**Hand-over after the visit to the waste yard**

The customer stores and repairs roll-off skip containers. Today a hook-lift lorry and its driver are tied up each time one has to move a few metres. They want a radio-controlled container mover that one person walks beside, in the halls and on the uneven yard, in rain and dirt.

**The containers**
- Up to 15 t, with rollers at the rear. The front end puts up to 7,500 kg on the hook.
- Hook bar 50 to 60 mm thick, 1,370 to 1,570 mm above the ground.
- Below the bar is an A-frame. Its legs lean inward by 11° and are about 1,000 mm across their outer edges at 600 mm height. Their flanges are 8 to 12 mm thick.

**What it must do**
- Raise the front end by at least 250 mm.
- Drive a full container at 3.5 km/h or more, and up short ramps of 5%.
- At travel height, turn at least 50° either way under the container.
- Stop within 2 m from full speed on that ramp if radio or power fails, and stay there.
- Work four hours on a charge. The site has 48 V chargers.

**Limits**
- Width 1,650 mm, for the hall's side doors. Length 2,800 mm.
- Mass 2,030 kg, which is what their transport trailer is planned for.

We expect to sell 40 a year. It is a mid-priced machine: cost counts, but a day out of service costs the customer more.

We build special vehicles. We have plate and sheet work, welding, machining and painting. Foundries, forges, plastics moulders, and makers of drives, hydraulics and electronics are all within reach.

---

**Let the container do the balancing**

The hook carries 7,500 kg, or 73.6 kN, and sits 1,165 mm ahead of the axle. That is a tipping moment of 86 kN m. A counterbalanced truck would need about 8.7 t sitting 1 m behind its axle, so it fails on mass at once.

Instead the mover clamps itself to the A-frame, and container and mover become one trailer. The post pushes on the hook bar and two jaws pull at the legs, 918 mm lower at the top post setting. The pair of forces is 85.7 / 0.918 = 93 kN. At the lowest setting the lever is 738 mm and the jaws share 116 kN.

**Two wheels that steer by their speeds**

Two coaxial wheels stand 1,100 mm apart under a vertical kingpin, and their speed difference turns the drive unit beneath the container. A slewing ring could carry the load, but would still need a tower for the lift arms. A housing running on the kingpin is that tower. It turns on a 30220 taper roller bearing below and a 30218 above.

Each wheel carries (7,500 + 2,325) / 2 = 4,910 kg, against a tyre rating of 6,500 kg. That holds only if both share the load. On a rigid axle, one rut could put all 9,825 kg on one tyre. So the kingpin stands on a 65 mm fore-and-aft pin and rocks ±5°. Four rubber springs keep the kingpin upright when no container does.

**Torque at the wheels**

A 48 V, 4 kW motor drives each wheel through a 100:1 hub reducer. 2,400 rpm gives 24 rpm at the tyre, or 4 km/h.

On a 5% ramp mover and full container, 17,325 kg, need 17,325 × 9.81 × 0.05 × 0.45 = 3,820 N m, plus rolling resistance. The motors give 2,860 N m for an hour and 6,300 N m at peak. Short ramps are therefore climbed above the hour rating. The spring-applied brakes hold 2 × 45 × 100 = 9,000 N m, 2.4 times the need.

**Keeping the post upright over 496 mm of lift**

A single swinging arm would tilt the post by 40° during the lift, which a clamped container does not allow. A mast would keep it upright, but its rails and rollers would run in dirt under the whole load of post and jaws. Four arms in a parallelogram keep it upright on greased pivots.

The arms are cranked. At full lift and 60° of steering, a straight lower arm would pass about 20 mm above the tyre's shoulder, and the rock takes 37 mm there. The crank adds about 55 mm. With the arms low they cannot pass over the tyres at all, so the controller then allows only ±20°. Steel fenders back it up, except where the kingpin is rocked away from them. There an arm could burst a tyre, so the fenders must be moved forward and reshaped to catch it at 5° of rock too; merely made taller, they would meet the arms at full lift. The room between the two is small, so the new shape must be checked at every height of the arms, rocked either way.

One 125/60 cylinder lies on the diagonal. With the arms level, hook load and carriage need 77 kN × 0.747 m = 58 kN m. On a lever of 0.352 m that is 164 kN, or 134 bar. With friction I expect up to 169 bar, to be tested; the relief valve opens at 180.

**Post, hook and jaws**

The post is 120 mm square tube with a 14 mm wall. It slides in a guide and is pinned at four heights, 60 mm apart. At the top setting the push bends it by 93 kN × 0.433 m = 40 kN m, and the hook load, 100 mm ahead of its middle, takes back 7 kN m. The remaining 33 kN m give about 190 MPa against a yield of 690. The lock holes lie low in the guide, where the bending is less. A 500 N gas spring bears the post's weight, so one person can set it.

The hook's throat is 65 mm. The jaws lean 11° and run on square sliders, each closed by a 40/25 cylinder with 13.7 kN. The lip bears on a square land, so the pull cannot wedge a jaw open. Shims set the gap for the flange to 13, 18 or 23 mm.

**Making forty a year**

Forty sets do not pay for casting patterns or forging dies. The structure is laser-cut and flame-cut S355, welded, with the bores that must line up finished after welding. This asks for flat plates, rough bores and access for the boring bar. Body panels are folded or rolled S235.

The hood has a rolled steel wall and a vacuum-formed ASA top, which needs only one raised tool. An elastic bead 3 mm thick joins them and takes up the plastic's growth in the sun. The kingpin and the rocking, arm and lift cylinder pins are 42CrMo4; the post is S690 tube; the arm bushes are phosphor bronze.

Wheels, reducers, motors, cylinders, castor, power pack, inverters and radio are bought as catalogue units.

**Standing alone without a container**

The 525 kg battery sits behind the axle, with a 127 kg steel slab under the tail. I estimate the centre of mass 149 mm behind the axle and 556 mm up, so the mover tips forward at 149 / 556 = 0.27 g. A sprung castor bears the tail. Its load is about 2,325 × 149 / 657 = 527 kg, or 5.2 kN, below its 7 kN preload.

**Power, cables and stopping**

Twenty-four sealed gel cells give 48 V × 280 Ah = 13.4 kWh. Using 80% at a mean of 2.5 kW lasts 4.3 hours.

Two stop buttons and the radio's stop contacts act on a safety relay. It removes the drive enable at once, and after 0.5 s opens both contactors and drops the brakes.

Hoses cross the steering joint in a free loop 680 mm long, for ends that come 570 mm apart at full lock. They then run under the right upper arm. Inner wings keep cables and hoses off the tyres.

**Assembly and service**

The welded groups are bored and painted first. Castor, counterweight and bumper go on, then the kingpin is lowered and pinned. Drives, swivel, cylinder, arms and headstock follow. The carriage bolts to the headstock. Power pack, inverters and switch panel come next, then the battery from above and its cover, the bulkhead for the hoses, and last wheels, hood and skirts.

The hatch gives access for charging. The hood opens 70°, and unpins for lifting out the battery. The pivots of the arms and the lift cylinder have grease nipples.

**Check against the brief**

- Hook load 7,500 kg: to be tested under a proof load. In S355 the thinnest margin would be the edge of the post's top lock hole, estimated at 340 MPa against 355 before any pull on a ramp is added. That is too thin under a raised container. The brakes can put 9,000 / 0.45 = 20 kN on the ground, 615 mm below the jaws, which adds 20 × 0.615 / 0.918 = 13 kN to the post's 93. Its bending grows from 33 to 106 × 0.433 - 7 = 39 kN m, and the edge's stress to 340 × 39 / 33 = 400 MPa. So the post is tube with a yield of 690 MPa, which gives 690 / 400 = 1.7, but costs more and needs preheating to weld on the hook and the cap's bar.
- Bars of 50 to 60 mm at 1,370 to 1,570 mm: met, with the post set to suit: the throat is 65 mm, and the lowered horn stands at 1,236 to 1,416 mm.
- Leg fit: to be tested. Real frames must be measured before the jaws are released. Each lip pulls with 116 / 2 = 58 kN, and more when braking; whether a flange of 8 mm bears that must be worked out.
- Raise 250 mm: met, about 310 mm at the highest bar.
- 3.5 km/h loaded: met on firm ground, 4 km/h: the hour rating covers rolling resistance of 2,860 / 0.45 = 6.4 kN, 3.7% of the weight. Alone, the controller allows only 2 km/h, because a power failure then still lifts the tail by an estimated 3°. Down a 5% ramp the balancing lever shrinks from 149 to 121 mm; the lift there must be worked out before release.
- 5% ramp: to be tested. The peak torque covers it, but motors and fuses bear that only for a short time, which sets the longest ramp.
- Turn 50°: met at full lift, 60°. With the arms low it is 20°.
- Stop within 2 m: to be tested, estimated 1.5 m from the stop signal. If the radio fails, the receiver's time-out adds 1.1 m a second, so it must be below 0.4 s. Holding on 5%: met, factor 2.4.
- Four hours: to be tested, since the mean power is assumed.
- Site's 48 V chargers: the voltage fits. Can the buyer's charge gel cells, and stay below the 63 A fuse?
- Width 1,650 mm: met, 1,470 over the hubs. Length 2,800 mm: met, about 2,490.
- Mass 2,030 kg: missed. My tally is 2,325 kg. Battery and slab are also the balance, so I keep them while the front is this heavy; the trailer must be checked. To lose the 295 kg, the plates ahead of the axle, except the arms, whose bushes need the width, must become thinner and of stronger steel, which lets the slab shrink too; how far has to be worked out. Can the buyer plan the trailer for what remains?
- Rain and dirt: sealed hubs, gutters and drains are provided; to be tested.
- Uneven yard: the rock takes 1,100 × tan 5° = 96 mm between the wheels; the ruts must be measured.
- Cost: not costed.
- Days out of service: not shown; changing a drive or a hose must be timed.

At full lift on the ramp I put an arm's load at about 140 kN. Its front bush then sees 140,000 / (50 × 48) = 58 MPa, so greasing cannot be skipped.

**Not yet in the model below**

- Fenders further forward: hold up release.
- Lighter front end: holds up only carriage on the trailer.

design.py (build123d, millimetres) builds the pieces and their assembly, and ends with product, the parts list, where each made piece names the folder of its shop programs. Its other words: bodies: what moves as one, the first standing still; joins: how the copies of a body hold; joints: a tree, each at 0 in the pose drawn; flexible: thin and springy; stops: copies that meet at the end of a range; loops: pins that close a linkage; couples: gears, screws, belts and cables; rolls: how it runs on the floor; cables: drawn only; order: each copy with the way it comes from, and how far; show: about six seconds of the product at work; along: threaded on before the wire is fixed; bends: pressed aside as the other moves; in_place: wound, tied or threaded where it sits; yearly: how many are made in a year; spec: the ratings, loads, sizes and flows of such a product; aside: pushed off its place meanwhile; drives: what moves each axis; tools: tool points with their payload; unit: two parts of one bought reducer or screw. Part 1 of 5:

FILE: design.py
"""Radio-controlled mover for roll-off containers: x along the axle, +y toward the hook, origin on the floor under the kingpin."""
import functools
import math

from build123d import *


SIDES = (-1, 1)
CLEAR = {3: 3.4, 4: 4.5, 5: 5.5, 6: 6.6, 8: 9, 10: 11, 12: 13.5, 16: 17.5, 20: 22}  # ISO 273, medium
PITCH = {3: 0.5, 4: 0.7, 5: 0.8, 6: 1, 8: 1.25, 10: 1.5, 12: 1.75, 16: 2, 20: 2.5}
SUNK, LEAD_IN = 2.24, 1  # ISO 10642: head over thread


def circle_of(d, count, start=0):
    return [(d / 2 * math.cos(a), d / 2 * math.sin(a)) for a in (math.radians(start + 360 * k / count) for k in range(count))]


def both(*points):
    """Points and their mirror images, as one outline that runs round."""
    return [*points, *[(-p[0], *p[1:]) for p in reversed(points)]]


def grid(xs, ys):
    return [(x, y) for x in xs for y in ys]


def swung(point, about, angle):
    a, u, v = math.radians(angle), point[0] - about[0], point[1] - about[1]
    return about[0] + u * math.cos(a) - v * math.sin(a), about[1] + u * math.sin(a) + v * math.cos(a)


# Drive wheels
AXLE_Z, TRACK = 450, 1100
TYRE_R, TREAD_ROWS, GROOVE = 450, 28, 12
SEAT_R, RIM_R, RIM_HALF, RIM_T = 228.5, 252, 114, 6  # 9 x 18 rim
WHEEL_PILOT, STUDS, STUD_D, STUD_L = 281, circle_of(335, 10), 22, 42  # ISO 4107 wheel face, 335 / 281, M22 x 1.5
DISC_X, DISC_T = 585, 12
HUB_D, HUB_END, HUB_RATIO = 252, 285, 100
MOTOR_D, MOTOR_L, MOTOR_FLANGE, MOTOR_SCREWS = 170, 210, 205, circle_of(188, 4, 45)
BRAKE_D, BRAKE_L = 165, 66  # spring-applied brake, size 14
HUB_BEARINGS = (45, 165)  # backs of the two cones

# Axle box
BOX, BOX_X, AXLE_T, WEB_T, WEB_Y = 260, 425, 15, 15, 120
END_D, END_T, PILOT_D, PILOT_L = 380, 25, 210, 15
HUB_X = BOX_X + END_T
BOX_TOP, BOX_BOTTOM = AXLE_Z + BOX / 2, AXLE_Z - BOX / 2
HUB_BOLTS = circle_of(340, 4, 15) + circle_of(340, 4, -15)
JIG_HOLES = circle_of(340, 4)  # they clock the end plates in the welding jig
BAY_X, BAY_Z = 260, 545  # its middle is open on top, and the webs are lower there, for the steering table to rock
HAND_WAY, HAND_HOLE = (190, 0), (150, 170, 30)  # in the floor: drain, cooling air, and the way to the brakes' release screws
LEAD_X = 255  # motor terminals

# Rocking pivot: the kingpin leans with the container on a fore-and-aft pin at the axle's height, so both wheels keep the same load
ROCK, ROCK_PIN_D, ROCK_BOSS, ROCK_BUSH = 5, 65, (120, 75, 125), (80, 95, 5)  # boss: diameter, inner and outer face; bush: outside, flange and its thickness
KING_FOOT_D, KING_FOOT_Z, KING_FLAT, KING_FLAT_TOP = 160, 395, 69.5, 520
TOE_R, TOE_WAY = 66, 115  # below the pin the kingpin tapers, and bears flat on either end of a slot in the floor
TABLE = ((150, -114), (244, -25), (244, 6), (200, 80), (150, 92))  # it carries the steering stops, lock and reader
ROCK_SPRING, ROCK_SPRING_AT, ROCK_PRELOAD, SPRING_SEAT = (50, 45, 28), (121, 55), 1, (56, 12)  # four rubber springs keep the uncoupled kingpin upright
SPRING_Z = BOX_TOP - AXLE_T - ROCK_SPRING[1] + ROCK_PRELOAD

# Body: everything round the tail is concentric with the hood's corners
BODY_X, TAIL_Y, CORNER_R = 670, -1040, 260
CORNER_X, CORNER_Y = BODY_X - CORNER_R, TAIL_Y + CORNER_R
WALL_T, SKIRT_T, BAND_T = 2, 3, 8
SKIRT_IN, BAND_IN = 7, 10  # set back from the hood's face, so that it closes 5 clear of the skirts
FRONT_Y, SHOULDER_Z = -472, 720  # edge behind the tyres, which leans back at 45 degrees above the shoulder
BAND_LOW, BAND_HIGH, BAND_RISE = 213, 377, 720
SKIRT_LOW, SKIRT_TIP, SKIRT_END = 308, 858, 335
SWEEP, SWEEP_R, LAP = (1066, -124), 872, 12  # the hood's lower edge and the vents are arcs about this point of the flat
VENT_R, VENT_PITCH, VENT_W, VENT_LOW = 840, 50, 12, 390
VENT_STARTS = (1062, 1046, 1030, 1015, 1010, 1015, 1015)
PORT, PORT_D = (1056, 511), 54
SKIRT_SCREWS, SKIRT_TAIL_SCREW = [(-495, 342), (-495, 576), (-495, 706), (-570, 792), (-608, 830)], (352, 358)
DECK_Z, DECK_T, DECK_WAY, DECK_WINDOW = 300, 20, (150, -480), (240, 500, 30)  # the windows drain the battery bay
WEIGHT_X, WEIGHT_Y, WEIGHT_T, WEIGHT_BOLTS = 340, (-1020, -620), 60, grid((-270, 270), (-950, -780))  # counterweight to the carriage
RAIL_X, RAIL_T, RAIL_TOP, RAIL_END = 322, 12, 800, -1015
RAIL_OUT = RAIL_X + RAIL_T
RAIL_WAY, RAIL_WINDOW = (-375, 520), (220, 310, 60)  # to lighten it
INSIDE_Y = TAIL_Y + BAND_IN + BAND_T
TAIL_T, GUARD_T, EDGE_T, EDGE_W = 12, 4, 8, 45
EDGE_X = BODY_X - BAND_IN - EDGE_T
GUTTER_Y, GUTTER_TOP = -668, 820  # mudguards and battery cover run on under the hood and end in a lip
BUTTON_AT, BUTTON_CUP = (580, -594), (62, 30, 4)  # the stop buttons stand upright on the body's front corners: diameter, height and wall of their cups
WING_OUT, WING_END, WING_Z, INNER_WING_T = 390, -205, (370, 708), 2  # inner wings keep cables and hoses from the tyres
BUTTON_HOLE = 22.3  # IEC 60947-5-1, 22 mm control station
# Cable and hose ways: middle, then width, height and corner
GUARD_WAY, GUARD_WINDOW = (27, 588), (42, 215, 12)  # from the rail and the floor
FRONT_WAY, FRONT_WINDOW = (-172, AXLE_Z), (62, 170, 12)
REAR_WAY, REAR_WINDOW = (-958, 665), (76, 200, 12)
AXLE_WAY, AXLE_WINDOW = (LEAD_X - 40, AXLE_Z), (160, 90, 40)
HOSE_WAY, HOSE_WINDOW = (0, 850), (110, 60, 20)
TRIM_T, TRIM_W = 2, 6  # the rubber edging in each
# The hoses cross the steering joint in a free loop, from bulkhead unions on the right rail to two stacked twin clamps (DIN 3015-3, size 2D) on the swivel
HOSE_D, HOSE_CLAMP, HOSE_PITCH, CLAMP_COVER = 14, (53, 30, 27), 29, 3
SWIVEL_CLAMP, BRACKET_T = (228, -75, 860), 10
BULKHEAD_Y, BULKHEAD_W, BULKHEAD_T, BULKHEAD_Z, BULKHEAD_LEAN, BULKHEAD_REACH = -380, 140, 5, (755, RAIL_TOP + 3), 30, (26, 45)  # reach: to the unions and to the edge
BULKHEAD_BOLTS, UNION_YS, WING_NOTCH = grid((BULKHEAD_Y - 58, BULKHEAD_Y + 58), (770,)), [BULKHEAD_Y + 28 * (k - 1.5) for k in range(4)], (10, 160)
UNION_THREAD, UNION_HOLE, UNION_IN, UNION_KNEE, UNION_OUT = (14.3, 1.41), 14.7, 30, 14, 28  # SAE J514, 9/16-18
BUMPER_X, BUMPER_Y, BUMPER_TOP, BUMPER_T, BUMPER_R = 505, -1245, 348, 75, 70
BUMPER_BOLTS, BUMPER_PLUGS = grid((-260, -130, 130, 260), (322,)), grid((-230, 230), (-1170,))
SILL_X, SILL_T, SILL_Y, SILL_SCREWS = 305, 3, -1108, grid((-195, 195), (352,))
SILL_TOP, SILL_END_T, SILL_END_SCREWS, NOSE_SCREW = BAND_HIGH + SILL_T, 25, (6, 19), 9  # the plugs' screws, from the sill's end and up its nose

# Hood
HOOD_Y, HOOD_TOP, WALL_TOP, WALL_KNEE = -640, 880, 845, 800
CAP_LOW, CAP_T, CAP_BEVEL, CAP_KNEE = 815, 4, 40, 850
BOND_T, BOND_LOW = 3, 820  # an elastic bead takes up the top's shrinkage and its growth in the sun
ARCH_R, BEAD_D, BEAD_WALL, HATCH_T = 276, 32, 2, 3
BEAD_Y = TAIL_Y + WALL_T / 2
HATCH_Y = BEAD_Y + BEAD_D / 2
HATCH_R, FRAME_RS, FRAME_TAB = 256, (228, 288), (30, 590)  # the hatch lies on a frame, whose tab the latch catches
HATCH_PIN, HATCH_PINS = (8, 20), both(swung((243, 0), (0, 0), 30))  # it hangs in the frame by two pins
LATCH, LATCH_Z, LOCK_Z = (48, 105), 457, 428
BAR_T, EAR_T, EAR_X, LAP_Z, HINGE, HOOD_OPEN = 5, 8, RAIL_OUT + 1, 845, (-622, 862), 70
CATCH, CATCH_THREAD, CATCH_TAB = (-985, 470), (16, 1.5), (40, 6, 10)  # a plunger in the right rail holds the hood shut while the hatch is off; its tab: height, thickness, hole
HOOD_STOP_R, HOOD_SLOT = 36, 11  # a screw's head in an arc of each ear ends the opening
HOOD_STOP = (HINGE[0], HINGE[1] - HOOD_STOP_R)
STRUT_TOP, STRUT_OPEN_L, STRUT_PADS = (-702, 855), 282, (24, 15, 6)  # diameter, and thickness on rail and ear
STRUT_OPEN = Vector(swung(STRUT_TOP, HINGE, -HOOD_OPEN))
STRUT_FOOT = tuple(STRUT_OPEN + (Vector(STRUT_TOP) - STRUT_OPEN).normalized() * STRUT_OPEN_L)[:2]
STRUT_X = RAIL_OUT + STRUT_PADS[1]

# Support castor
CASTOR, CASTOR_D, CASTOR_W, CASTOR_T, TRAIL = (525, -732), 200, 70, 10, 75
ROCKER, ROCKER_SWING, CASTOR_BAY = (-60, 170), 21.5, -580  # the wheel rises 55 on a sprung arm, and the belly band is cut away for it
CASTOR_BOLTS = [(CASTOR[0] + x, CASTOR[1] + y) for x, y in grid((-70, 70), (-52.5, 52.5))]  # castor plate with holes 140 x 105 apart

# Steering pivot
STEER = 60
SWIVEL_D, WAIST_D, SWIVEL_BORE = 245, 210, 140
SWIVEL_LOW, WAIST_LOW, HEAD_LOW, HEAD_TOP, LID_T = 586, 770, 834, 922, 8
FLAT_X, FLAT_Y = 115, 112
LAND_D, LAND_H, SCALE_T = 222, 8, 1.5  # a round seat for the steering scale, below and inside the flats
LID_SCREWS = circle_of(200, 6, 0)
# Taper roller bearings: bore, outside, width, cone, cup, roller, rollers, apex, apex to roller
LOW_BEARING, TOP_BEARING = (100, 180, 37, 34, 29, 18.8, 20, -259.3, 286.9), (90, 160, 32.5, 30, 26, 16.4, 21, -231.2, 255.5)
LOW_CONE, TOP_CUP = 610, 845
LOW_CUP, TOP_CONE = LOW_CONE + LOW_BEARING[2], TOP_CUP + TOP_BEARING[2]
ABUTMENT = (160, 12)  # behind the 30220's cup: room for its cage and for a puller
COLLAR_D, KING_THREAD, KING_TOP = 150, 85, 898
CAP_RING = (162, 3, 2.35)  # O-ring under the cap: bore, cord, depth of its seat
STOP_T, STOP_NOSE, BUFFER = 40, 12, (30, 20, 12)  # the steel nose takes over once the buffer has given 8
STOP_AT, LUG_FLOOR = (170, BOX_TOP + STOP_T / 2), (610, 15)
# While the arms are low, the lower ones meet a fender before a tyre, but not yet where the kingpin is rocked away from it; at full lift they clear both with the kingpin rocked either way
FENDER_AT, FENDER_TURN, FENDER_T, FENDER = (265, 21), 80, 25, ((0, 45), (-30, 72), (-30, 108), (48, 230), (75, 230), (140, 30))
READER = (141, -145)  # radius and angle of the steering sensor
LOCK_ANGLE, BOLT_Z, BOLT_D, BOLT_STROKE = -28, 607, 20, 16
BOLT_TIP, BOLT_HOLE, LOCK_BODY, LOCK_FOOT, LOCK_FEET = SWIVEL_D / 2 + 3, (21.5, 15), (128, 228, 40, 44), 12, [(141, -31), (141, 31)]

# Lift
UPPER_Z, ARM_GAP, ARM_SPAN, ARM_KNEE = 882, 200, (740, 100), (335, 114)
ARM_X, ARM_T, ARM_DEPTH, ARM_ENDS = 135, 50, 90, (55, 50)
EYE_T, EYE_FACE_R = 48, 80  # both eyes are faced on both sides, so that no fit depends on the plate as rolled
FACING, FLOAT, FORK_PLAY, RAM_PLAY = (ARM_T - EYE_T) / 2, 0.3, 1.5, 2.5  # a side: on the turned trunnions, in the arms' welded forks and in the cylinder's
ARM_FACES = (ARM_X + FACING, ARM_X + ARM_T - FACING)
PIVOTS = (UPPER_Z, UPPER_Z - ARM_GAP)
PINS = [(ARM_SPAN[0], z + ARM_SPAN[1]) for z in PIVOTS]
ARM_EYES, NIPPLE_TAP, GREASE_WAY = [(0, 0), ARM_SPAN], 9, 5
LIFT = (-11.5, 29)
PIN_D, JOURNAL_D, FIT, PRESS = 50, 65, 0.06, 0.05
BUSHES = ((JOURNAL_D, 75, 2.5), (PIN_D, 65, 1))  # on the trunnion and on the pin: bore, outside, inner chamfer
BUSH_PRESS, BUSH_CLOSE = 0.09, 0.08  # the bore closes by so much as the bush is pressed in
BOSS_D, BOSS_BEVEL, TRUNNION_ROOT, SPIGOT, TRUNNION_CAP = 88, (20, 15), 3, (20, 12), (88, 10)  # the weld fills the bevel
HOSE_EYE = (8, 110, 28, 12, 175)  # bar, span, depth, bend, and its place along the arm
LUG_T, FLAG_T, FLAG_REACH, FLAG_SCREWS = 20, 8, 65, [(-13, 0), (13, 0)]
LUG_XS = (ARM_FACES[0] - FORK_PLAY - LUG_T, ARM_FACES[1] + FORK_PLAY)
ARM_PIN_L = EYE_T + 2 * (FORK_PLAY + LUG_T)
RAM_FOOT, RAM_HEAD = (180, 680), (725, 1075)
RAM_L = math.dist(RAM_FOOT, RAM_HEAD)
RAM_SLOPE = math.degrees(math.atan2(RAM_HEAD[1] - RAM_FOOT[1], RAM_HEAD[0] - RAM_FOOT[0]))
# Lift cylinder: bore, rod, stroke, closed, tube, pin, eye, eye's width, base, piston, gland
RAM = (125, 60, 250, 600, 145, 45, 90, 53, 95, 65, 80)
EYE_BUSH, RAM_FLAG_TURNS = 55, (135, -45)  # the flags point away from the lugs' tips
EYE_X = RAM[7] / 2 + RAM_PLAY
RAM_PIN_L, SMALL_CAP = 2 * (EYE_X + LUG_T) + 3, (56, 8)  # the head stands off, for lugs that are rolled thick

# Headstock and carriage
STOCK_Y, STOCK_T, STOCK_X, STOCK_LOW, STOCK_TOP = 805, 20, 345, 680, 1085
FLANGE_T, FLANGE_Y, WING_X, WING_T = 15, (755, 955), 327, 12
STOCK_BOLTS = grid((-304, -244, 244, 304), (950, 1048))
PULL_BOLTS = grid([s * (ARM_X + ARM_T / 2) for s in SIDES], (712, 872))  # they take the lower arms' pull
FLANGE_BOLTS = grid((-296, -205, 205, 296), (915,))
BACK_Y, CARRIAGE_T, CARRIAGE_X, CARRIAGE_LOW, SIDE_T = STOCK_Y + STOCK_T, 20, 373, 455, 12
BACK_LOW, GUSSET_X = 665, 178
SIDE_Y, SIDE_TOP, ROOF_T, CHEEK_T = (811, 1090), 1102, 12, 12
TIES, TIE_D, TIE_BOSS = [(935, 1008), (935, 765)], 30, (85, 15)
TIE_X = CARRIAGE_X + SIDE_T + TIE_BOSS[1]
POST_Y, POST, POST_LOW, POST_TOP, POST_CAP = 1065, (120, 14, 18), 660, 1710, 10  # side, wall, corner
CAP_BAR, CAP_SCREWS = (24, 10), grid((0,), (-25, 25))  # the cap is screwed to a bar across the bore, and lifts off with the gas spring
# Guide and sleeves are seamless tube, greased, with 2 a side for the tubes' tolerances and the paint
GUIDE, GUIDE_LOW, GUIDE_TOP, GUIDE_NIPPLE, SLEEVE_NIPPLE = (140, 8, 16), 530, 1100, 1000, 200
TUBE_ROOM, TUBE_CORNER = 3, 14  # their window and notch take tube 1% over size with corners from R12; the tube lies on one edge and the weld fills the rest
CHEEK_X, CHEEK_WAY, CHEEK_WINDOW = GUIDE[0] / 2 + CHEEK_T, (932, 885), (105, 165, 25)  # a hand reaches the linch pin and the divider's unions
LOCK_PIN_Z, LOCK_D, POST_STEP, POST_STEPS = 785, 25, 60, 3  # the holes lie low in the guide, where the post is bent least
POST_DROP, LOCK_TIP, LINCH_AT = POST_STEP * POST_STEPS, 26, 10  # behind the guide: the lock pin's tip and its cross hole
POST_RUN = (-POST_DROP - 10, 10)  # a little past the end holes: down to a foot under the cheeks, up to the gas spring's own stop
POST_FOOT_Z, POST_FOOT = CARRIAGE_LOW + 15, (70, 10)
POST_SPRING_X, POST_SPRING, POST_STUDS = 29, (28, 14, 640), (10, 24)  # a gas spring in the post bears its weight: tube, rod, tube's length; its studs' lengths
HOOK_Z, THROAT, HOOK_T, HORN = 1540, 65, 50, 25  # takes hook bars of 50 to 60; lowered, the horn passes under a bar at 1,450
PAD, PAD_X, PAD_T, SEAT_T, PAD_SCREWS = (100, 150), 400, 12, 15, grid((-35, 35), (-55, 55))  # they lean with the frame's legs
SHIM_T, SHIMS = 5, 2  # from pad to lip 13, for rolled flanges of 8 to 12; 18 or 23 with shims taken out
DIVIDER_Z, DIVIDER, DIVIDER_FEET = 720, (100, 70, 60), grid((-35, 35), (0,))  # its G3/8 ports are 30 or more apart
NODE = (275, 850)  # input module for the jaws' switches

# Clamps
CLAMP_Y, CLAMP_Z, SLEEVE, SLIDER, SLIDER_X = 1010, 615, (120, 8, 16), (100, 8, 14), 125
JAW_X, JAW_LEAN, JAW_T, JAW_H, JAW_Y = 500, 11, 20, 245, (945, 1170)
RIB, RIB_ZS, RIB_NOTCH = (28, 12), (-25, 75), 14
LIP, LIP_Y = (34, 25, 160), 1140  # reach, thickness and length; it hooks behind the leg's flange, short of the web of an IPN 180
LIP_LAND, LIP_LEAD = 26, 30  # the load bears on a square land and can't push the jaw open; only the tip is bevelled
JAW_SWITCH, SWITCH_THREAD = (76, -98), (18, 1)  # it sees the flange's edge only when that lies home between pad and lip
JAW_WAY, CHEEK_LEAD, LEAD_BUSH = (-20, 25), (980, CLAMP_Z), (12, 4, 16, 10)  # its lead runs through the slider; rubber bush: hole, bore, flange, length
CLAMP_RAM_Z, CLAMP_REACH, CLAMP_LUG_T, TAPPED_T, CLAMP_GAP, CLAMP_PIN, CLAMP_STROKE = 520, 35, 12, 25, 26, 20, 150
CLAMP_FOOT = CHEEK_X + CLAMP_REACH
JAW_LUG_Z = (CLAMP_RAM_Z - CLAMP_Z + CLAMP_REACH * math.sin(math.radians(JAW_LEAN))) / math.cos(math.radians(JAW_LEAN))
CLAMP_HEAD = swung((JAW_X - CLAMP_REACH, CLAMP_Z + JAW_LUG_Z), (JAW_X, CLAMP_Z), JAW_LEAN)[0]

# Battery, power pack and electrics
CELL, CELL_ROWS, CELL_COLUMNS, POLE_X = (198, 83, 402), 8, 3, 55  # IEC 60254-2, series L, 4 PzV 280
TRAY_T, TRAY_H, TRAY_Y, TRAY_GAP = 4, 485, -210, 20  # spacers fill the gap to each rail once the tray is down
TRAY_X, TRAY_L = RAIL_X - TRAY_GAP, CELL_ROWS * CELL[1] + 2 * TRAY_T + 2
TRAY_SCREWS, TRAY_EYES, TRAY_DRAINS = grid((-260, -835), (760,)), grid((-330, -765), (750,)), grid((-100, 100), (-298, -547))
TRAY_EYE, TRAY_DRAIN = 30, 16
CELL_TOP = DECK_Z + TRAY_T + CELL[2]
COVER_T, COVER_Y, COVER_SCREWS = 2, TRAY_Y + 6, grid((-328, 328), (-270, -540))
BEACON, BEACON_HOLE = (0, -500), 12
PANEL_X, PANEL_Y, PANEL_T, PANEL_Z, PANEL_LUG = 312, -900, 6, (390, 790), (42, 8)
PANEL_SCREW_X, PANEL_SCREW_ZS, PANEL_HOLE = 296, (420, 760), 10  # wide holes take up the rails' spacing
SINK_T, SINK_Y, SINK_Z = 10, (-910, -540), (385, 620)
SINK_SCREWS = grid((-898, -552), (400, 605))
PACK = (495, -785)
PACK_BOLTS = [(PACK[0] + x, PACK[1] + y) for x, y in grid((-108, 108), (-70, 70))]
VALVES = (-552, 484)  # its lower screw takes the hole that holds the inverter plate on the other rail
BOARD, BOARD_HOLES, BOARD_T = (150, 100), grid((-70, 70), (-45, 45)), 1.6
CASE, CASE_WALL, CASE_BOSS, CASE_SCREWS = (190, 140, 50), 3, 12, grid((-87, 87), (-62, 62))
GLANDS, GLAND_Z, PLUG_Y = (-60, -40, -20, 0, 20, 40, 60), 38, 36
FOOT_T, SOCKET = 8, 12
# Units on the panel and the inverter plate: length, width, height, studs
UNITS = {"contactor": (80, 60, 75, 2), "fuse": (100, 40, 40, 2), "small_fuse": (50, 26, 30, 2), "isolator": (80, 70, 55, 2), "socket": (70, 55, 35, 2), "converter": (110, 70, 40, 0), "receiver": (110, 70, 45, 0),
         "relay": (100, 45, 80, 0), "plug": (140, 70, 40, 4), "fuse_board": (120, 36, 55, 4), "busbar": (120, 30, 25, 4), "inverter": (180, 110, 65, 5), "pump_drive": (180, 90, 60, 4), "valves": (150, 100, 60, 0),
         "tilt": (50, 40, 25, 0), "node": (70, 30, 25, 0)}
UNITS.update(backup=UNITS["contactor"], charge_fuse=UNITS["small_fuse"])
# Place and turn; the isolator and the charging socket lie behind the hatch
ON_PANEL = {"plug": (190, 745, 0), "fuse": (217.5, 660, 0), "isolator": (135, 530, 0), "contactor": (65, 660, 0), "backup": (-55, 660, 0), "fuse_board": (-165, 700, 90), "busbar": (-245, 700, 90),
            "charge_fuse": (240, 520, 0), "socket": (-10, 425, 0), "small_fuse": (100, 425, 0), "converter": (0, 505, 0), "relay": (-5, 580, 0), "receiver": (-15, 745, 0), "tilt": (210, 420, 0)}
CASE_AT = (-188, 465)
ON_SINK = [("inverter", -610), ("inverter", -728), ("pump_drive", -837)]
SINK_MID = sum(SINK_Z) / 2


def feet(kind):
    """A unit's two screws."""
    return [(s * (UNITS[kind][0] / 2 + 9), 0) for s in SIDES]


def studs(kind):
    long, _, _, count = UNITS[kind]
    return [(long * ((k + 0.5) / count - 0.5), 0) for k in range(count)]


# Sketch and feature helpers
LOW = (Align.CENTER, Align.CENTER, Align.MIN)


def outline(*points):
    """A polygon; a third number rounds that corner."""
    with BuildSketch() as sketch:
        Polygon(*[p[:2] for p in points], align=None)
        for x, y, r in (p for p in points if len(p) > 2):
            fillet(sketch.vertices().sort_by_distance((x, y, 0))[0], r)
    face = sketch.sketch.face()
    return face if face.normal_at().Z > 0 else -face


def holes(d, places):
    with Locations(*places):
        Circle(d / 2, mode=Mode.SUBTRACT)


def window(size, *places):
    with Locations(*places):
        RectangleRounded(*size, mode=Mode.SUBTRACT)


def rod(d, z0, z1, places=((0, 0),), mode=Mode.ADD):
    with Locations(*[(x, y, min(z0, z1)) for x, y in places]):
        Cylinder(d / 2, abs(z1 - z0), align=LOW, mode=mode)


def block(x0, x1, y0, y1, z0, z1, mode=Mode.ADD):
    with Locations(((x0 + x1) / 2, (y0 + y1) / 2, (z0 + z1) / 2)):
        Box(abs(x1 - x0), abs(y1 - y0), abs(z1 - z0), mode=mode)


def facing(point, way):
    """The place at a point whose z looks that way."""
    return Plane(point, (1, 0, 0) if abs(way[0]) < 0.5 else (0, 1, 0), way).location


def tap_depth(m):
    return 2 * m


def drill_depth(m):
    return 2.5 * m + 2


def tapped(m, places):
    """Blind threads at the major diameter; each place looks into its hole."""
    core = m - PITCH[m]
    with Locations(*places):
        Cylinder(m / 2, tap_depth(m), align=LOW, mode=Mode.SUBTRACT)
        Cylinder(core / 2, drill_depth(m), align=LOW, mode=Mode.SUBTRACT)
        with Locations((0, 0, drill_depth(m))):
            Cone(core / 2, 0, 0.3 * core, align=LOW, mode=Mode.SUBTRACT)


def sunk(m, z, places):
    with Locations(*[(x, y, z) for x, y in places]):
        CounterSinkHole(CLEAR[m] / 2, SUNK * m / 2, counter_sink_angle=90)


def bores(d, places, t):
    """Machined bores through a plate, with a lead-in at both faces."""
    with Locations(*places):
        Cylinder(d / 2, t, align=LOW, mode=Mode.SUBTRACT)
        with Locations(Location(), Location((0, 0, t), (180, 0, 0))):
            Cone(d / 2 + LEAD_IN, d / 2, LEAD_IN, align=LOW, mode=Mode.SUBTRACT)


def spin(*points, mode=Mode.ADD):
    """Revolves a half section (radius, height) about z."""
    revolve(Plane.XZ * outline(*points), Axis.Z, mode=mode)


def tube(size):
    across, wall, corner = size
    with BuildSketch() as section:
        RectangleRounded(across, across, corner)
        RectangleRounded(across - 2 * wall, across - 2 * wall, corner - wall, mode=Mode.SUBTRACT)
    return section.sketch


def folded(path, t, radius):
    """The section of bent sheet, which lies left of a path of (u, v) corners; a third number is that corner's own inner radius."""
    radii, path = [corner[2] if len(corner) > 2 else radius for corner in path[1:]], [corner[:2] for corner in path]
    ways = [(Vector(*b) - Vector(*a)).normalized() for a, b in zip(path, path[1:])]
    lefts = [Vector(-w.Y, w.X) for w in ways]
    near, far = [path[0]], [tuple(Vector(*path[0]) + lefts[0] * t)[:2]]
    for corner, radius, a, b, m, n in zip(path[1:], radii, ways, ways[1:], lefts, lefts[1:]):
        inner = a.cross(b).Z < 0
        near.append((*corner, radius if inner else radius + t))
        far.append((*tuple(Vector(*corner) + (m + n) * (t / (1 + m.dot(n))))[:2], radius + t if inner else radius))
    return outline(*near, path[-1], tuple(Vector(*path[-1]) + lefts[-1] * t)[:2], *far[::-1])


class Wrap:
    """Sheet that is rolled round the tail. On its flat, s runs from the middle of the tail toward the front."""

    def __init__(self, set_back, t):
        self.t, self.r = t, CORNER_R - set_back - t / 2
        self.side = CORNER_X + self.r * math.pi / 2

    def s(self, y):
        return self.side + y - CORNER_Y

    def at(self, s, z):
        """The plane that touches the sheet's middle there: x along s, y up, z outward."""
        a = min(max((s - CORNER_X) / self.r, 0), math.pi / 2)
        out, along = Vector(math.sin(a), -math.cos(a), 0), Vector(math.cos(a), math.sin(a), 0)
        return Plane(Vector(CORNER_X, CORNER_Y, z) + out * self.r + along * (s - CORNER_X - a * self.r), along, out)

    def strip(self, s0, y1, z0, z1):
        rim = lambda r: [(s0, CORNER_Y - r), (CORNER_X + r, CORNER_Y - r, r), (CORNER_X + r, y1)]
        return Solid.extrude(Pos(0, 0, z0) * outline(*rim(self.r + self.t / 2), *rim(self.r - self.t / 2)[::-1]), (0, 0, z1 - z0))

    def cutter(self, rungs):
        """A cut square through the sheet, along rungs (middle, the way across, length) of the flat."""
        sections = []
        for (s, z), (u, v), long in rungs:
            place = self.at(s, z)
            across = place.x_dir * u + place.y_dir * v
            sections.append(Wire.make_polygon([place.origin + across * (i * long / 2) + place.z_dir * (j * (self.t / 2 + 3)) for i, j in ((-1, -1), (1, -1), (1, 1), (-1, 1))]))
        return Solid.make_loft(sections)

    def beyond(self, height, s0, s1, way):
        """All that lies above (way 1) or below the edge z = height(s)."""
        return self.cutter([((s, height(s) + way * 300), (0, 1), 600) for s in (s0 + (s1 - s0) * k / 40 for k in range(41))])


WALL, SKIRT, BAND = Wrap(0, WALL_T), Wrap(SKIRT_IN, SKIRT_T), Wrap(BAND_IN, BAND_T)
WALL_CORNER_Y, SKIRT_CORNER_Y = -700, -715  # where the steep front edges meet the sweep


def sweep_z(r, s):
    return SWEEP[1] + math.sqrt(r * r - (s - SWEEP[0]) ** 2)


def sweep_s(r, z):
    return SWEEP[0] - math.sqrt(r * r - (z - SWEEP[1]) ** 2)


def vents():
    """Radius, first and last angle of each slot."""
    radii = [VENT_R - k * VENT_PITCH for k in range(len(VENT_STARTS))]
    return [(r, math.acos((s - SWEEP[0]) / r), math.pi - math.asin((VENT_LOW - SWEEP[1]) / r)) for r, s in zip(radii, VENT_STARTS)]


def shoulder(z):
    """y of the leaning front edge."""
    return FRONT_Y - (z - SHOULDER_Z)


# Chassis
def make_axle_top():
    with BuildPart() as plate:
        Box(BOX_X - BAY_X, BOX, AXLE_T, align=LOW)
    return plate.part


def make_axle_bottom():
    with BuildPart() as plate:
        with BuildSketch():
            Rectangle(2 * BOX_X, BOX)
            SlotOverall(2 * TOE_R * math.cos(math.radians(ROCK)), TOE_WAY, mode=Mode.SUBTRACT)
            window(HAND_HOLE, *both(HAND_WAY))
        extrude(amount=AXLE_T)
    return plate.part


def axle_web(*ways):
    half, bay = BOX / 2 - AXLE_T, BAY_Z - AXLE_Z
    with BuildPart() as web:
        with BuildSketch():
            add(outline(*both((BOX_X, -half), (BOX_X, half), (BAY_X, half), (BAY_X, bay, 15))))
            holes(ROCK_BOSS[0] + 0.2, [(0, 0)])
            for way in ways:
                window(AXLE_WINDOW, way)
        extrude(amount=WEB_T)
    return web.part


def make_axle_front():
    return axle_web()


def make_axle_rear():
    return axle_web(*both((AXLE_WAY[0], 0)))  # motor, brake and encoder leads


BOSS_L = ROCK_BOSS[2] - ROCK_BOSS[1]


def make_rock_boss():
    with BuildPart() as boss:
        Cylinder(ROCK_BOSS[0] / 2, BOSS_L, align=LOW)
        bores(ROCK_BUSH[0], [(0, 0)], BOSS_L)
    return boss.part


def make_spring_seat():
    wide, t = SPRING_SEAT
    with BuildPart() as seat:
        with BuildSketch():
            Rectangle(wide, 2 * (WEB_Y - WEB_T))
            holes(10, [(0, s * ROCK_SPRING_AT[1]) for s in SIDES])
        extrude(amount=t)
    return seat.part


def make_axle_end():
    with BuildPart() as plate:
        with BuildSketch():
            Circle(END_D / 2)
            holes(CLEAR[16], HUB_BOLTS)
            holes(CLEAR[6], JIG_HOLES)
        extrude(amount=END_T)
        bores(PILOT_D, [(0, 0)], END_T)
    return plate.part


VALVE_SCREWS = [(VALVES[0] + v, VALVES[1] + u) for u, v in feet("valves")]


def make_rail():
    y, z = HINGE
    with BuildPart() as rail:
        with BuildSketch():
            add(outline((INSIDE_Y, DECK_Z), (-BOX / 2, DECK_Z), (-BOX / 2, BOX_BOTTOM + AXLE_T), (-WEB_Y, BOX_BOTTOM + AXLE_T), (-WEB_Y, BOX_TOP - AXLE_T), (-BOX / 2, BOX_TOP - AXLE_T), (-BOX / 2, BOX_TOP),
                        (TRAY_Y, RAIL_TOP), (y + 16, RAIL_TOP), (y + 16, z + 14, 14), (y - 16, z + 14, 14), (y - 16, RAIL_TOP, 10), (RAIL_END, RAIL_TOP, 30), (RAIL_END, BAND_HIGH), (INSIDE_Y, BAND_HIGH)))
            window(FRONT_WINDOW, FRONT_WAY)  # for the hub's bolts and the motor cables
            window(REAR_WINDOW, REAR_WAY)  # cables to the panel
            window(RAIL_WINDOW, RAIL_WAY)
            holes(CATCH_THREAD[0], [CATCH])
            holes(8, [HINGE, *BULKHEAD_BOLTS])
            holes(6, sorted({HOOD_STOP, *SINK_SCREWS, *VALVE_SCREWS}))
            holes(CLEAR[8], TRAY_SCREWS)
        extrude(amount=RAIL_T)
        tapped(6, [facing((y, RAIL_TOP, RAIL_T / 2), (0, -1, 0)) for x, y in COVER_SCREWS if x > 0])
    return rail.part


def make_deck():
    r = CORNER_R - BAND_IN - BAND_T
    with BuildPart() as deck:
        with BuildSketch():
            add(outline(*both((CORNER_X + r, INSIDE_Y, r), (CORNER_X + r, FRONT_Y), (RAIL_OUT + 12, FRONT_Y, 10), (RAIL_OUT + 12, -BOX / 2))))
            holes(10, CASTOR_BOLTS)
            holes(8, PACK_BOLTS)
            holes(16, WEIGHT_BOLTS)
            window(DECK_WINDOW, *both(DECK_WAY))
            holes(30, both((200, -175), (420, -950)))  # drains
        extrude(amount=DECK_T)
    return deck.part


def make_counterweight():
    with BuildPart() as weight:
        with BuildSketch():
            add(outline(*both(*[(WEIGHT_X, y, 30) for y in WEIGHT_Y])))
            holes(CLEAR[16], WEIGHT_BOLTS)
        extrude(amount=WEIGHT_T)
    return weight.part


def band_low(s):
    return BAND_LOW + (BUMPER_TOP - BUMPER_T - BAND_LOW) * (BAND_RISE - s) / (BAND_RISE - CORNER_X)


def make_belly_band():
    with BuildPart() as band:
        add(BAND.strip(0, FRONT_Y, BAND_LOW, BAND_HIGH))
        block(-1, CORNER_X, TAIL_Y, CORNER_Y, BAND_LOW - 1, band_low(CORNER_X), Mode.SUBTRACT)
        add(BAND.beyond(band_low, CORNER_X, BAND_RISE + 20, -1), mode=Mode.SUBTRACT)
        for d, s, z in band_holes():
            with Locations(BAND.at(s, z)):
                Cylinder(d / 2, 2 * BAND_T, mode=Mode.SUBTRACT)
        mirror(about=Plane.YZ)
        block(0, BODY_X, TAIL_Y, CASTOR_BAY, BAND_LOW - 1, band_low(CORNER_X), Mode.SUBTRACT)
    return band.part


def band_holes():
    return [(8, BAND.s(SKIRT_SCREWS[0][0]), SKIRT_SCREWS[0][1]), (8, *SKIRT_TAIL_SCREW), *[(CLEAR[16], x, z) for x, z in BUMPER_BOLTS if x > 0]]


def make_tail_plate():
    with BuildPart() as plate:
        with BuildSketch():
            add(outline(*both((RAIL_X, DECK_Z), (RAIL_X, BAND_HIGH - 4))))
            holes(CLEAR[16], BUMPER_BOLTS)
            holes(6, SILL_SCREWS)
        extrude(amount=TAIL_T)
    return plate.part


GUARD_W = EDGE_X - RAIL_OUT
GUARD_MID = RAIL_OUT + GUARD_W / 2
GUARD_PATH = [(FRONT_Y, DECK_Z), (FRONT_Y, SHOULDER_Z), (shoulder(RAIL_TOP), RAIL_TOP), (GUTTER_Y, RAIL_TOP), (GUTTER_Y, GUTTER_TOP)]
CUP_BORE = BUTTON_CUP[0] - 2 * BUTTON_CUP[2]


def mudguard(hand):
    with BuildPart() as guard:
        extrude(Plane.YZ * folded(GUARD_PATH, GUARD_T, GUARD_T), GUARD_W / 2, both=True)
        with BuildSketch(Plane.XZ.offset(-FRONT_Y - 1)):
            with Locations((hand * (GUARD_WAY[0] - GUARD_W / 2), GUARD_WAY[1])):
                RectangleRounded(*GUARD_WINDOW)
        extrude(amount=GUARD_T + 2, mode=Mode.SUBTRACT)
        rod(CUP_BORE, RAIL_TOP - GUARD_T, RAIL_TOP, [(hand * (BUTTON_AT[0] - GUARD_MID), BUTTON_AT[1])], Mode.SUBTRACT)
    return guard.part


def make_left_mudguard():
    return mudguard(-1)


def make_right_mudguard():
    return mudguard(1)


def make_button_cup():
    d, high, wall = BUTTON_CUP
    with BuildPart() as cup:
        Cylinder(d / 2, high, align=LOW)
        chamfer(cup.edges().sort_by(Axis.Z)[-1], 2)
        rod(CUP_BORE, 0, high - wall, mode=Mode.SUBTRACT)
        Hole(BUTTON_HOLE / 2)
    return cup.part


WING_PATH, WING_L = [(WING_OUT, WING_Z[0]), (WING_OUT, WING_Z[1]), (RAIL_OUT, WING_Z[1])], WING_END - FRONT_Y
WING_WAY = BULKHEAD_Y - FRONT_Y - WING_L / 2


def make_inner_wing():
    with BuildPart() as wing:
        extrude(Plane.XZ * folded(WING_PATH, INNER_WING_T, INNER_WING_T), WING_L / 2, both=True)
        with Locations((RAIL_OUT, WING_WAY, WING_Z[1])):  # on the right the hoses rise through it
            Box(3 * (WING_OUT - RAIL_OUT), WING_NOTCH[1], 2 * WING_NOTCH[0], mode=Mode.SUBTRACT)
    return wing.part


BULKHEAD_KNEE = (RAIL_OUT + BULKHEAD_T, BULKHEAD_Z[1])
UNION_AT, BULKHEAD_TIP = [swung((BULKHEAD_KNEE[0], BULKHEAD_KNEE[1] + reach), BULKHEAD_KNEE, -BULKHEAD_LEAN) for reach in BULKHEAD_REACH]
BULKHEAD_PATH, UNION_WAY = [(BULKHEAD_KNEE[0], BULKHEAD_Z[0]), BULKHEAD_KNEE, BULKHEAD_TIP], swung((1, 0), (0, 0), -BULKHEAD_LEAN)
UNION_HOLES = [Plane((UNION_AT[0], y - BULKHEAD_Y, UNION_AT[1]), (0, 1, 0), (UNION_WAY[0], 0, UNION_WAY[1])).location for y in UNION_YS]


def make_bulkhead():
    with BuildPart() as plate:
        extrude(Plane.XZ * folded(BULKHEAD_PATH, BULKHEAD_T, BULKHEAD_T), BULKHEAD_W / 2, both=True)
        with Locations(*UNION_HOLES):
            Cylinder(UNION_HOLE / 2, 3 * BULKHEAD_T, mode=Mode.SUBTRACT)
        with Locations(*[facing((RAIL_OUT, y - BULKHEAD_Y, z), (1, 0, 0)) for y, z in BULKHEAD_BOLTS]):
            Cylinder(CLEAR[8] / 2, 3 * BULKHEAD_T, mode=Mode.SUBTRACT)
    return plate.part


def make_side_post():
    top = SKIRT_TIP - 6
    with BuildPart() as post:
        with BuildSketch():
            add(outline((FRONT_Y, BAND_HIGH), (FRONT_Y, SHOULDER_Z, 8), (shoulder(top), top), (HOOD_Y + 6, top), (HOOD_Y + 6, WALL_KNEE + 15), (FRONT_Y - EDGE_W, SHOULDER_Z - 22, 10), (FRONT_Y - EDGE_W, BAND_HIGH)))
            holes(8, SKIRT_SCREWS[1:])
        extrude(amount=EDGE_T)
    return post.part


def strut_pad(t):
    with BuildPart() as pad:
        Cylinder(STRUT_PADS[0] / 2, t, align=LOW)
        Hole(6 / 2)
    return pad.part


def make_rail_pad():
    return strut_pad(STRUT_PADS[1])


def make_ear_pad():
    return strut_pad(STRUT_PADS[2])


def make_steering_stop():
    with BuildPart() as stop:
        extrude(outline((0, -20), (45, -20, 5), (45, 42, 5), (-STOP_NOSE, 42), (-STOP_NOSE, 20), (0, 20, 3)), STOP_T)
        tapped(8, [facing((0, 0, STOP_T / 2), (1, 0, 0))])
    return stop.part


def make_arm_fender():
    with BuildPart() as fender:
        extrude(outline((0, 0), *[(*corner, 8) for corner in FENDER], (FENDER[-1][0], 0)), FENDER_T)
    return fender.part


def make_bumper():
    front, end, notch = TAIL_Y + BAND_IN, TAIL_Y - 4, (315, 395, -1110)
    with BuildPart() as bumper:
        extrude(outline(*both((BUMPER_X, BUMPER_Y, BUMPER_R), (BUMPER_X, end, 6), (notch[1], end, 6), (notch[1], notch[2], 15), (notch[0], notch[2], 15), (notch[0], front, 6))), BUMPER_T)
        tapped(16, [facing((x, front, z - BUMPER_TOP + BUMPER_T), (0, -1, 0)) for x, z in BUMPER_BOLTS])
        tapped(16, [facing((x, y, BUMPER_T), (0, 0, -1)) for x, y in BUMPER_PLUGS])  # for eyes to hoist the bumper by
    return bumper.part


SILL_PATH = [(SILL_Y + SILL_T, BUMPER_TOP), (SILL_Y + 22, BAND_HIGH, 40), (INSIDE_Y + TAIL_T, BAND_HIGH), (INSIDE_Y + TAIL_T, 342)]


NOSE_WAY = (Vector(0, *SILL_PATH[1][:2]) - Vector(0, *SILL_PATH[0])).normalized()
NOSE_AT, NOSE_OUT = Vector(0, *SILL_PATH[0]) + NOSE_WAY * NOSE_SCREW, Vector(0, -NOSE_WAY.Z, NOSE_WAY.Y)
NOSE_SCREWS = [NOSE_AT + (s * (SILL_X - x), 0, 0) for s in SIDES for x in SILL_END_SCREWS]


def make_sill():
    with BuildPart() as sill:
        extrude(Plane.YZ * folded(SILL_PATH, SILL_T, SILL_T), SILL_X, both=True)
        with Locations(*[facing((x, INSIDE_Y + TAIL_T, z), (0, 1, 0)) for x, z in SILL_SCREWS]):
            Cylinder(CLEAR[6] / 2, 4 * SILL_T, mode=Mode.SUBTRACT)
        with Locations(*[facing(at, tuple(NOSE_OUT)) for at in NOSE_SCREWS]):
            Cylinder(CLEAR[3] / 2, 4 * SILL_T, mode=Mode.SUBTRACT)
    return sill.part


PLUG_TAPS = [((NOSE_AT.Y, NOSE_AT.Z, z), (-NOSE_OUT.Y, -NOSE_OUT.Z, 0)) for z in SILL_END_SCREWS]


def make_sill_end():
    rear = TAIL_Y + BAND_IN - 2
    with BuildPart() as plug:
        extrude(outline(*SILL_PATH[:2], (rear, BAND_HIGH), (rear, BUMPER_TOP)), SILL_END_T)
        tapped(3, [facing(at, way) for at, way in PLUG_TAPS])
    return plug.part


def skirt_front():
    """The skirt's edge from its lower front corner over the tip to the sweep, as (y, z)."""
    return [(FRONT_Y, SKIRT_LOW), (FRONT_Y, SHOULDER_Z), (shoulder(SKIRT_TIP), SKIRT_TIP), (HOOD_Y + 4, SKIRT_TIP), (HOOD_Y + 4, WALL_KNEE + 10), (HOOD_Y - 12, WALL_KNEE + 10),
            (SKIRT_CORNER_Y, sweep_z(SWEEP_R + LAP, SKIRT.s(SKIRT_CORNER_Y)))]


def skirt_holes():
    return [(PORT_D, *PORT), (CLEAR[8], *SKIRT_TAIL_SCREW), *[(CLEAR[8], SKIRT.s(y), z) for y, z in SKIRT_SCREWS]]


@functools.cache
def make_right_skirt():
    with BuildPart() as skirt:
        add(SKIRT.strip(SKIRT_END, SKIRT_CORNER_Y, SKIRT_LOW, WALL_KNEE))
        add(SKIRT.beyond(lambda s: sweep_z(SWEEP_R + LAP, s), SKIRT_END - 10, SKIRT.s(SKIRT_CORNER_Y) + 10, 1), mode=Mode.SUBTRACT)
        extrude(Plane.YZ.offset(BODY_X - SKIRT_IN - SKIRT_T) * outline(*skirt_front(), (SKIRT_CORNER_Y, SKIRT_LOW)), SKIRT_T)
        for r, first, last in vents():
            turns = [first + (last - first) * k / 30 for k in range(31)]
            add(SKIRT.cutter([((SWEEP[0] + r * math.cos(a), SWEEP[1] + r * math.sin(a)), (math.cos(a), math.sin(a)), VENT_W) for a in turns]), mode=Mode.SUBTRACT)
        for d, s, z in skirt_holes():
            with Locations(SKIRT.at(s, z)):
                Cylinder(d / 2, 2 * SKIRT_T, mode=Mode.SUBTRACT)
    return skirt.part


def make_left_skirt():
    with BuildPart() as skirt:
        add(make_right_skirt())
        mirror(about=Plane.YZ, mode=Mode.REPLACE)
    return skirt.part


WALL_LOW = SILL_TOP + 2


def wall_front():
    return [(HOOD_Y, WALL_TOP), (HOOD_Y, WALL_KNEE), (WALL_CORNER_Y, sweep_z(SWEEP_R, WALL.s(WALL_CORNER_Y)))]


def make_hood_wall():
    with BuildPart() as wall:
        add(WALL.strip(0, WALL_CORNER_Y, WALL_LOW, WALL_TOP))
        add(WALL.beyond(lambda s: sweep_z(SWEEP_R, s), sweep_s(SWEEP_R, WALL_LOW) - 15, WALL.s(WALL_CORNER_Y) + 10, -1), mode=Mode.SUBTRACT)
        extrude(Plane.YZ.offset(BODY_X - WALL_T) * outline(*wall_front(), (WALL_CORNER_Y, WALL_TOP)), WALL_T)
        with Locations(facing((0, TAIL_Y, SILL_TOP), (0, 1, 0))):
            Cylinder(ARCH_R + BEAD_D / 2, 20, mode=Mode.SUBTRACT)
        mirror(about=Plane.YZ)
    return wall.part

def crown(grow, low=CAP_LOW, front=HOOD_Y):
    """The inside of the hood's top, or its outside if grown by the wall."""
    draft = math.tan(math.radians(3))
    lip = lambda z: CORNER_R + BOND_T + (WALL_TOP - z) * draft + grow
    knee = CAP_KNEE + grow * 0.5
    half = outline((0, low), (lip(low), low), (lip(knee), knee, 8 + grow), (CORNER_R - CAP_BEVEL + grow * 0.3, HOOD_TOP - CAP_T + grow, 30 + grow), (0, HOOD_TOP - CAP_T + grow))
    with BuildPart() as solid:
        section = Plane((CORNER_X, CORNER_Y, 0), (1, 0, 0), (0, -1, 0)) * half
        extrude(section, front - CORNER_Y, dir=(0, 1, 0))
        revolve(section, Axis((CORNER_X, CORNER_Y, 0), (0, 0, -1)), 90)
        extrude(Plane((0, CORNER_Y, 0), (0, -1, 0), (-1, 0, 0)) * half, CORNER_X, dir=(1, 0, 0))
        block(0, CORNER_X, CORNER_Y, front, low, HOOD_TOP - CAP_T + grow)
        mirror(about=Plane.YZ)
    return solid.part


def make_hood_top():
    with BuildPart() as top:
        add(crown(CAP_T))
        add(crown(0, CAP_LOW - 5, HOOD_Y + 5), mode=Mode.SUBTRACT)
    return top.part


BAR_X = BODY_X - WALL_T
BAR_SHOULDER = [(BAR_X, WALL_TOP), (BAR_X - CAP_BEVEL - 8, HOOD_TOP - CAP_T - BOND_T)]


def make_hood_bar():
    with BuildPart() as bar:
        notch = [(EAR_X, CAP_LOW), (EAR_X, LAP_Z), (EAR_X + EAR_T + 1, LAP_Z), (EAR_X + EAR_T + 1, CAP_LOW)]
        extrude(outline(*both(*notch, (BAR_X, CAP_LOW), *BAR_SHOULDER)), BAR_T)
    return bar.part


def make_hood_bond():
    wide = 2 * BOND_T
    with BuildPart() as bond:
        add(Wrap(-wide, wide).strip(0, HOOD_Y, BOND_LOW, WALL_TOP))
        extrude(Plane.XZ.offset(-HOOD_Y) * outline(*BAR_SHOULDER, (0, BAR_SHOULDER[1][1]), (0, HOOD_TOP), (BODY_X + wide, HOOD_TOP), (BODY_X + wide, WALL_TOP)), BAR_T)
        mirror(about=Plane.YZ)
        add(crown(0, CAP_LOW - 5, HOOD_Y + 5), mode=Mode.INTERSECT)
    return bond.part


def make_hood_ear():
    (y, z), (u, v) = HINGE, STRUT_TOP
    with BuildPart() as ear:
        with BuildSketch():
            add(outline((y + 15, z + 14, 12), (HOOD_Y, z + 12), (HOOD_Y, LAP_Z), (HOOD_Y - BAR_T, LAP_Z), (HOOD_Y - BAR_T, v + 17), (u - 18, v + 17, 16), (u - 18, v - 18, 16), (u + 28, v - 18, 20),
                        (HOOD_Y - BAR_T, z - 51, 15), (y + 51, z - 51, 40), (y + 51, z + 2, 10)))
            SlotArc(CenterArc(HINGE, HOOD_STOP_R, -93, HOOD_OPEN + 2.2), HOOD_SLOT, mode=Mode.SUBTRACT)
            holes(10.3, [HINGE])
            holes(6, [STRUT_TOP])
        extrude(amount=EAR_T)
    return ear.part


def make_catch_tab():
    (y, z), (high, t, d) = CATCH, CATCH_TAB
    with BuildPart() as tab:
        with BuildSketch():
            add(outline((TAIL_Y + WALL_T, z - high / 2), (y + 15, z - high / 2, 12), (y + 15, z + high / 2, 12), (TAIL_Y + WALL_T, z + high / 2)))
            holes(d, [CATCH])
        extrude(amount=t)
    return tab.part


def make_arch_bead():
    with BuildPart() as bead:
        with BuildSketch(Plane.XZ):
            with Locations((ARCH_R, 0)):
                Circle(BEAD_D / 2)
                Circle(BEAD_D / 2 - BEAD_WALL, mode=Mode.SUBTRACT)
        revolve(axis=Axis.Z, revolution_arc=180)
    return bead.part


def make_hatch_frame():
    (inner, outer), (wide, low) = FRAME_RS, FRAME_TAB
    with BuildPart() as frame:
        with BuildSketch():
            Circle(outer)
            Circle(inner, mode=Mode.SUBTRACT)
            split(bisect_by=Plane((0, WALL_LOW - SILL_TOP, 0), z_dir=(0, 1, 0)))
            add(outline(*both((wide / 2, low - SILL_TOP, 6), (wide / 2, ARCH_R))))
            holes(HATCH_PIN[0] + 0.6, HATCH_PINS)
        extrude(amount=HATCH_T)
    return frame.part


def make_hatch():
    with BuildPart() as hatch:
        with BuildSketch():
            Circle(HATCH_R)
            split(bisect_by=Plane((0, 0, 0), z_dir=(0, 1, 0)))
            with Locations((0, LATCH_Z - SILL_TOP)):
                RectangleRounded(LATCH[0] - 10, LATCH[1] - 10, 12, mode=Mode.SUBTRACT)
        extrude(amount=HATCH_T)
    return hatch.part


# Steering pivot
KING_LOW = BOX_BOTTOM + 2
TOE = [(TOE_R - (AXLE_Z - z) * math.tan(math.radians(ROCK)), z) for z in (KING_LOW, KING_FOOT_Z)]
KING_FOOT = [*TOE, (KING_FOOT_D / 2 - 2, KING_FOOT_Z), (KING_FOOT_D / 2, KING_FOOT_Z + 2), (KING_FOOT_D / 2, BOX_TOP - AXLE_T), (COLLAR_D / 2, BOX_TOP - AXLE_T)]
LOW_JOURNAL, TOP_JOURNAL = [(size[0] + 0.02) / 2 for size in (LOW_BEARING, TOP_BEARING)]  # m5
KING_HEAD = [(KING_THREAD / 2 - 1.5, KING_TOP), (KING_THREAD / 2, KING_TOP - 1.5), (KING_THREAD / 2, TOP_CONE - 3), (TOP_JOURNAL - 1, TOP_CONE - 3), (TOP_JOURNAL, TOP_CONE - 4), (TOP_JOURNAL, TOP_CUP - 10),
             (48, TOP_CUP - 20), (48, LOW_CUP + 8), (LOW_JOURNAL, LOW_CUP + 2), (LOW_JOURNAL, LOW_CONE), (61, LOW_CONE), (61, LOW_CONE - 4), (COLLAR_D / 2 - 1.5, LOW_CONE - 4), (COLLAR_D / 2, LOW_CONE - 7)]
KING_RELIEF = (KING_THREAD - 3.4, TOP_CONE - 3, TOP_CONE + 1)


def make_kingpin():
    with BuildPart() as pin:
        spin((0, KING_LOW), *KING_FOOT, *KING_HEAD[::-1], (0, KING_TOP))
        d, z0, z1 = KING_RELIEF
        spin((d / 2, z0), (KING_THREAD, z0), (KING_THREAD, z1), (d / 2, z1), mode=Mode.SUBTRACT)
        for s in SIDES:
            block(-KING_FOOT_D, KING_FOOT_D, s * KING_FLAT, s * KING_FOOT_D, KING_LOW, KING_FLAT_TOP, Mode.SUBTRACT)
        bores(ROCK_PIN_D, [facing((0, -KING_FLAT, AXLE_Z), (0, 1, 0))], 2 * KING_FLAT)
        rod(CLEAR[16], KING_LOW, AXLE_Z, mode=Mode.SUBTRACT)  # a bolt from below locks the rock pin
    return pin.part


ROCK_PIN_L, ROCK_PIN_R = 2 * ROCK_BOSS[2], (ROCK_PIN_D - FIT) / 2


def make_rock_pin():
    with BuildPart() as pin:
        Cylinder(ROCK_PIN_R, ROCK_PIN_L, align=LOW)
        chamfer(pin.edges().filter_by(GeomType.CIRCLE), LEAD_IN)
        tapped(16, [facing((0, ROCK_PIN_R, ROCK_PIN_L / 2), (0, -1, 0))])
        tapped(12, [facing((0, 0, ROCK_PIN_L), (0, 0, -1))])  # for a puller, and to turn it by
    return pin.part


READER_SCREWS = [swung((READER[0], s * 18), (0, 0), READER[1]) for s in SIDES]
LOCK_SCREWS = [swung(at, (0, 0), LOCK_ANGLE) for at in LOCK_FEET]


def make_steering_table():
    with BuildPart() as table:
        with BuildSketch():
            add(outline(*both(*[(*corner, 15) for corner in TABLE])))
            holes(COLLAR_D + 0.4, [(0, 0)])
            holes(6, READER_SCREWS)
            holes(12, LOCK_SCREWS)
        extrude(amount=AXLE_T)
    return table.part


LOW_SEAT, TOP_SEAT = (LOW_BEARING[1] - PRESS) / 2, (TOP_BEARING[1] - PRESS) / 2  # N7
SWIVEL_FOOT_BORE = [(LOW_SEAT + 1, SWIVEL_LOW), (LOW_SEAT, SWIVEL_LOW + 2), (LOW_SEAT, LOW_CUP), (ABUTMENT[0] / 2, LOW_CUP), (ABUTMENT[0] / 2, LOW_CUP + ABUTMENT[1]), (SWIVEL_BORE / 2, LOW_CUP + ABUTMENT[1])]
SWIVEL_LAND = [(LAND_D / 2 - LEAD_IN, SWIVEL_LOW), (LAND_D / 2, SWIVEL_LOW + LEAD_IN), (LAND_D / 2, SWIVEL_LOW + LAND_H), (SWIVEL_D / 2 - LEAD_IN, SWIVEL_LOW + LAND_H), (SWIVEL_D / 2, SWIVEL_LOW + LAND_H + LEAD_IN)]
RING_SEAT = (CAP_RING[0] / 2 + CAP_RING[1], HEAD_TOP - CAP_RING[2])
SWIVEL_HEAD_BORE = [(RING_SEAT[0], HEAD_TOP), RING_SEAT, (TOP_SEAT + 0.5, RING_SEAT[1]), (TOP_SEAT, RING_SEAT[1] - 2), (TOP_SEAT, TOP_CUP), (SWIVEL_BORE / 2, TOP_CUP)]


def make_swivel():
    r = SWIVEL_D / 2
    with BuildPart() as swivel:
        spin(*SWIVEL_LAND, (r, WAIST_LOW), (WAIST_D / 2, WAIST_LOW), (WAIST_D / 2, HEAD_LOW), (r, HEAD_LOW), (r, HEAD_TOP - LEAD_IN), (r - LEAD_IN, HEAD_TOP), *SWIVEL_HEAD_BORE, *SWIVEL_FOOT_BORE[::-1])
        for s in SIDES:
            block(s * FLAT_X, s * 2 * r, -r, r, SWIVEL_LOW, HEAD_TOP, Mode.SUBTRACT)
            with Locations(*[facing((s * FLAT_X, 0, z), (-s, 0, 0)) for z in PIVOTS]):
                Cylinder(SPIGOT[0] / 2, SPIGOT[1] + 2, align=LOW, mode=Mode.SUBTRACT)
        block(-r, r, FLAT_Y, 2 * r, SWIVEL_LOW, WAIST_LOW + 1, Mode.SUBTRACT)
        tapped(8, [facing((x, y, HEAD_TOP), (0, 0, -1)) for x, y in LID_SCREWS])
        d, deep = BOLT_HOLE
        with Locations(Rot(0, 0, LOCK_ANGLE) * facing((r, 0, BOLT_Z), (-1, 0, 0))):
            Cylinder(d / 2, 2 * deep, mode=Mode.SUBTRACT)
            with Locations((0, 0, deep)):
                Cone(d / 2, 0, 0.3 * d, align=LOW, mode=Mode.SUBTRACT)
    return swivel.part


def make_swivel_cap():
    with BuildPart() as cap:
        with BuildSketch():
            Circle(SWIVEL_D / 2 - 1)
            Rectangle(2 * FLAT_X, SWIVEL_D, mode=Mode.INTERSECT)
            holes(CLEAR[8], LID_SCREWS)
            holes(6, [(0, 0)])  # grease nipple
        extrude(amount=LID_T)
    return cap.part


def make_hose_bracket():
    x, y, _ = SWIVEL_CLAMP
    tip, front, rear = x + HOSE_CLAMP[0] / 2, y + HOSE_CLAMP[1] / 2, y - HOSE_CLAMP[1] / 2
    with BuildPart() as bracket:
        with BuildSketch():
            add(outline((0, front), (0, rear - 20), (tip, rear, 6), (tip, front, 6)))
            holes(SWIVEL_D, [(0, 0)])
            holes(8, [(x, y)])
        extrude(amount=BRACKET_T)
    return bracket.part


TRUNNION_BOSS, TRUNNION_L = ARM_FACES[0] - FLOAT - FLAT_X, ARM_FACES[1] + FLOAT - FLAT_X
JOURNAL_R = (JOURNAL_D - FIT) / 2
TRUNNION_NOSE = [(JOURNAL_R - 1, TRUNNION_L), (JOURNAL_R, TRUNNION_L - 1), (JOURNAL_R, TRUNNION_BOSS, TRUNNION_ROOT), (BOSS_D / 2 - 1, TRUNNION_BOSS), (BOSS_D / 2, TRUNNION_BOSS - 1)]
TRUNNION_TAIL = [(SPIGOT[0] / 2 - 1, -SPIGOT[1]), (SPIGOT[0] / 2 - 0.1, 1 - SPIGOT[1]), (SPIGOT[0] / 2 - 0.1, 0), (BOSS_D / 2 - BOSS_BEVEL[0], 0), (BOSS_D / 2, BOSS_BEVEL[1])]


def make_trunnion():
    with BuildPart() as trunnion:
        spin((0, -SPIGOT[1]), *TRUNNION_TAIL, *TRUNNION_NOSE[::-1], (0, TRUNNION_L))
        tapped(12, [facing((0, 0, TRUNNION_L), (0, 0, -1))])
    return trunnion.part
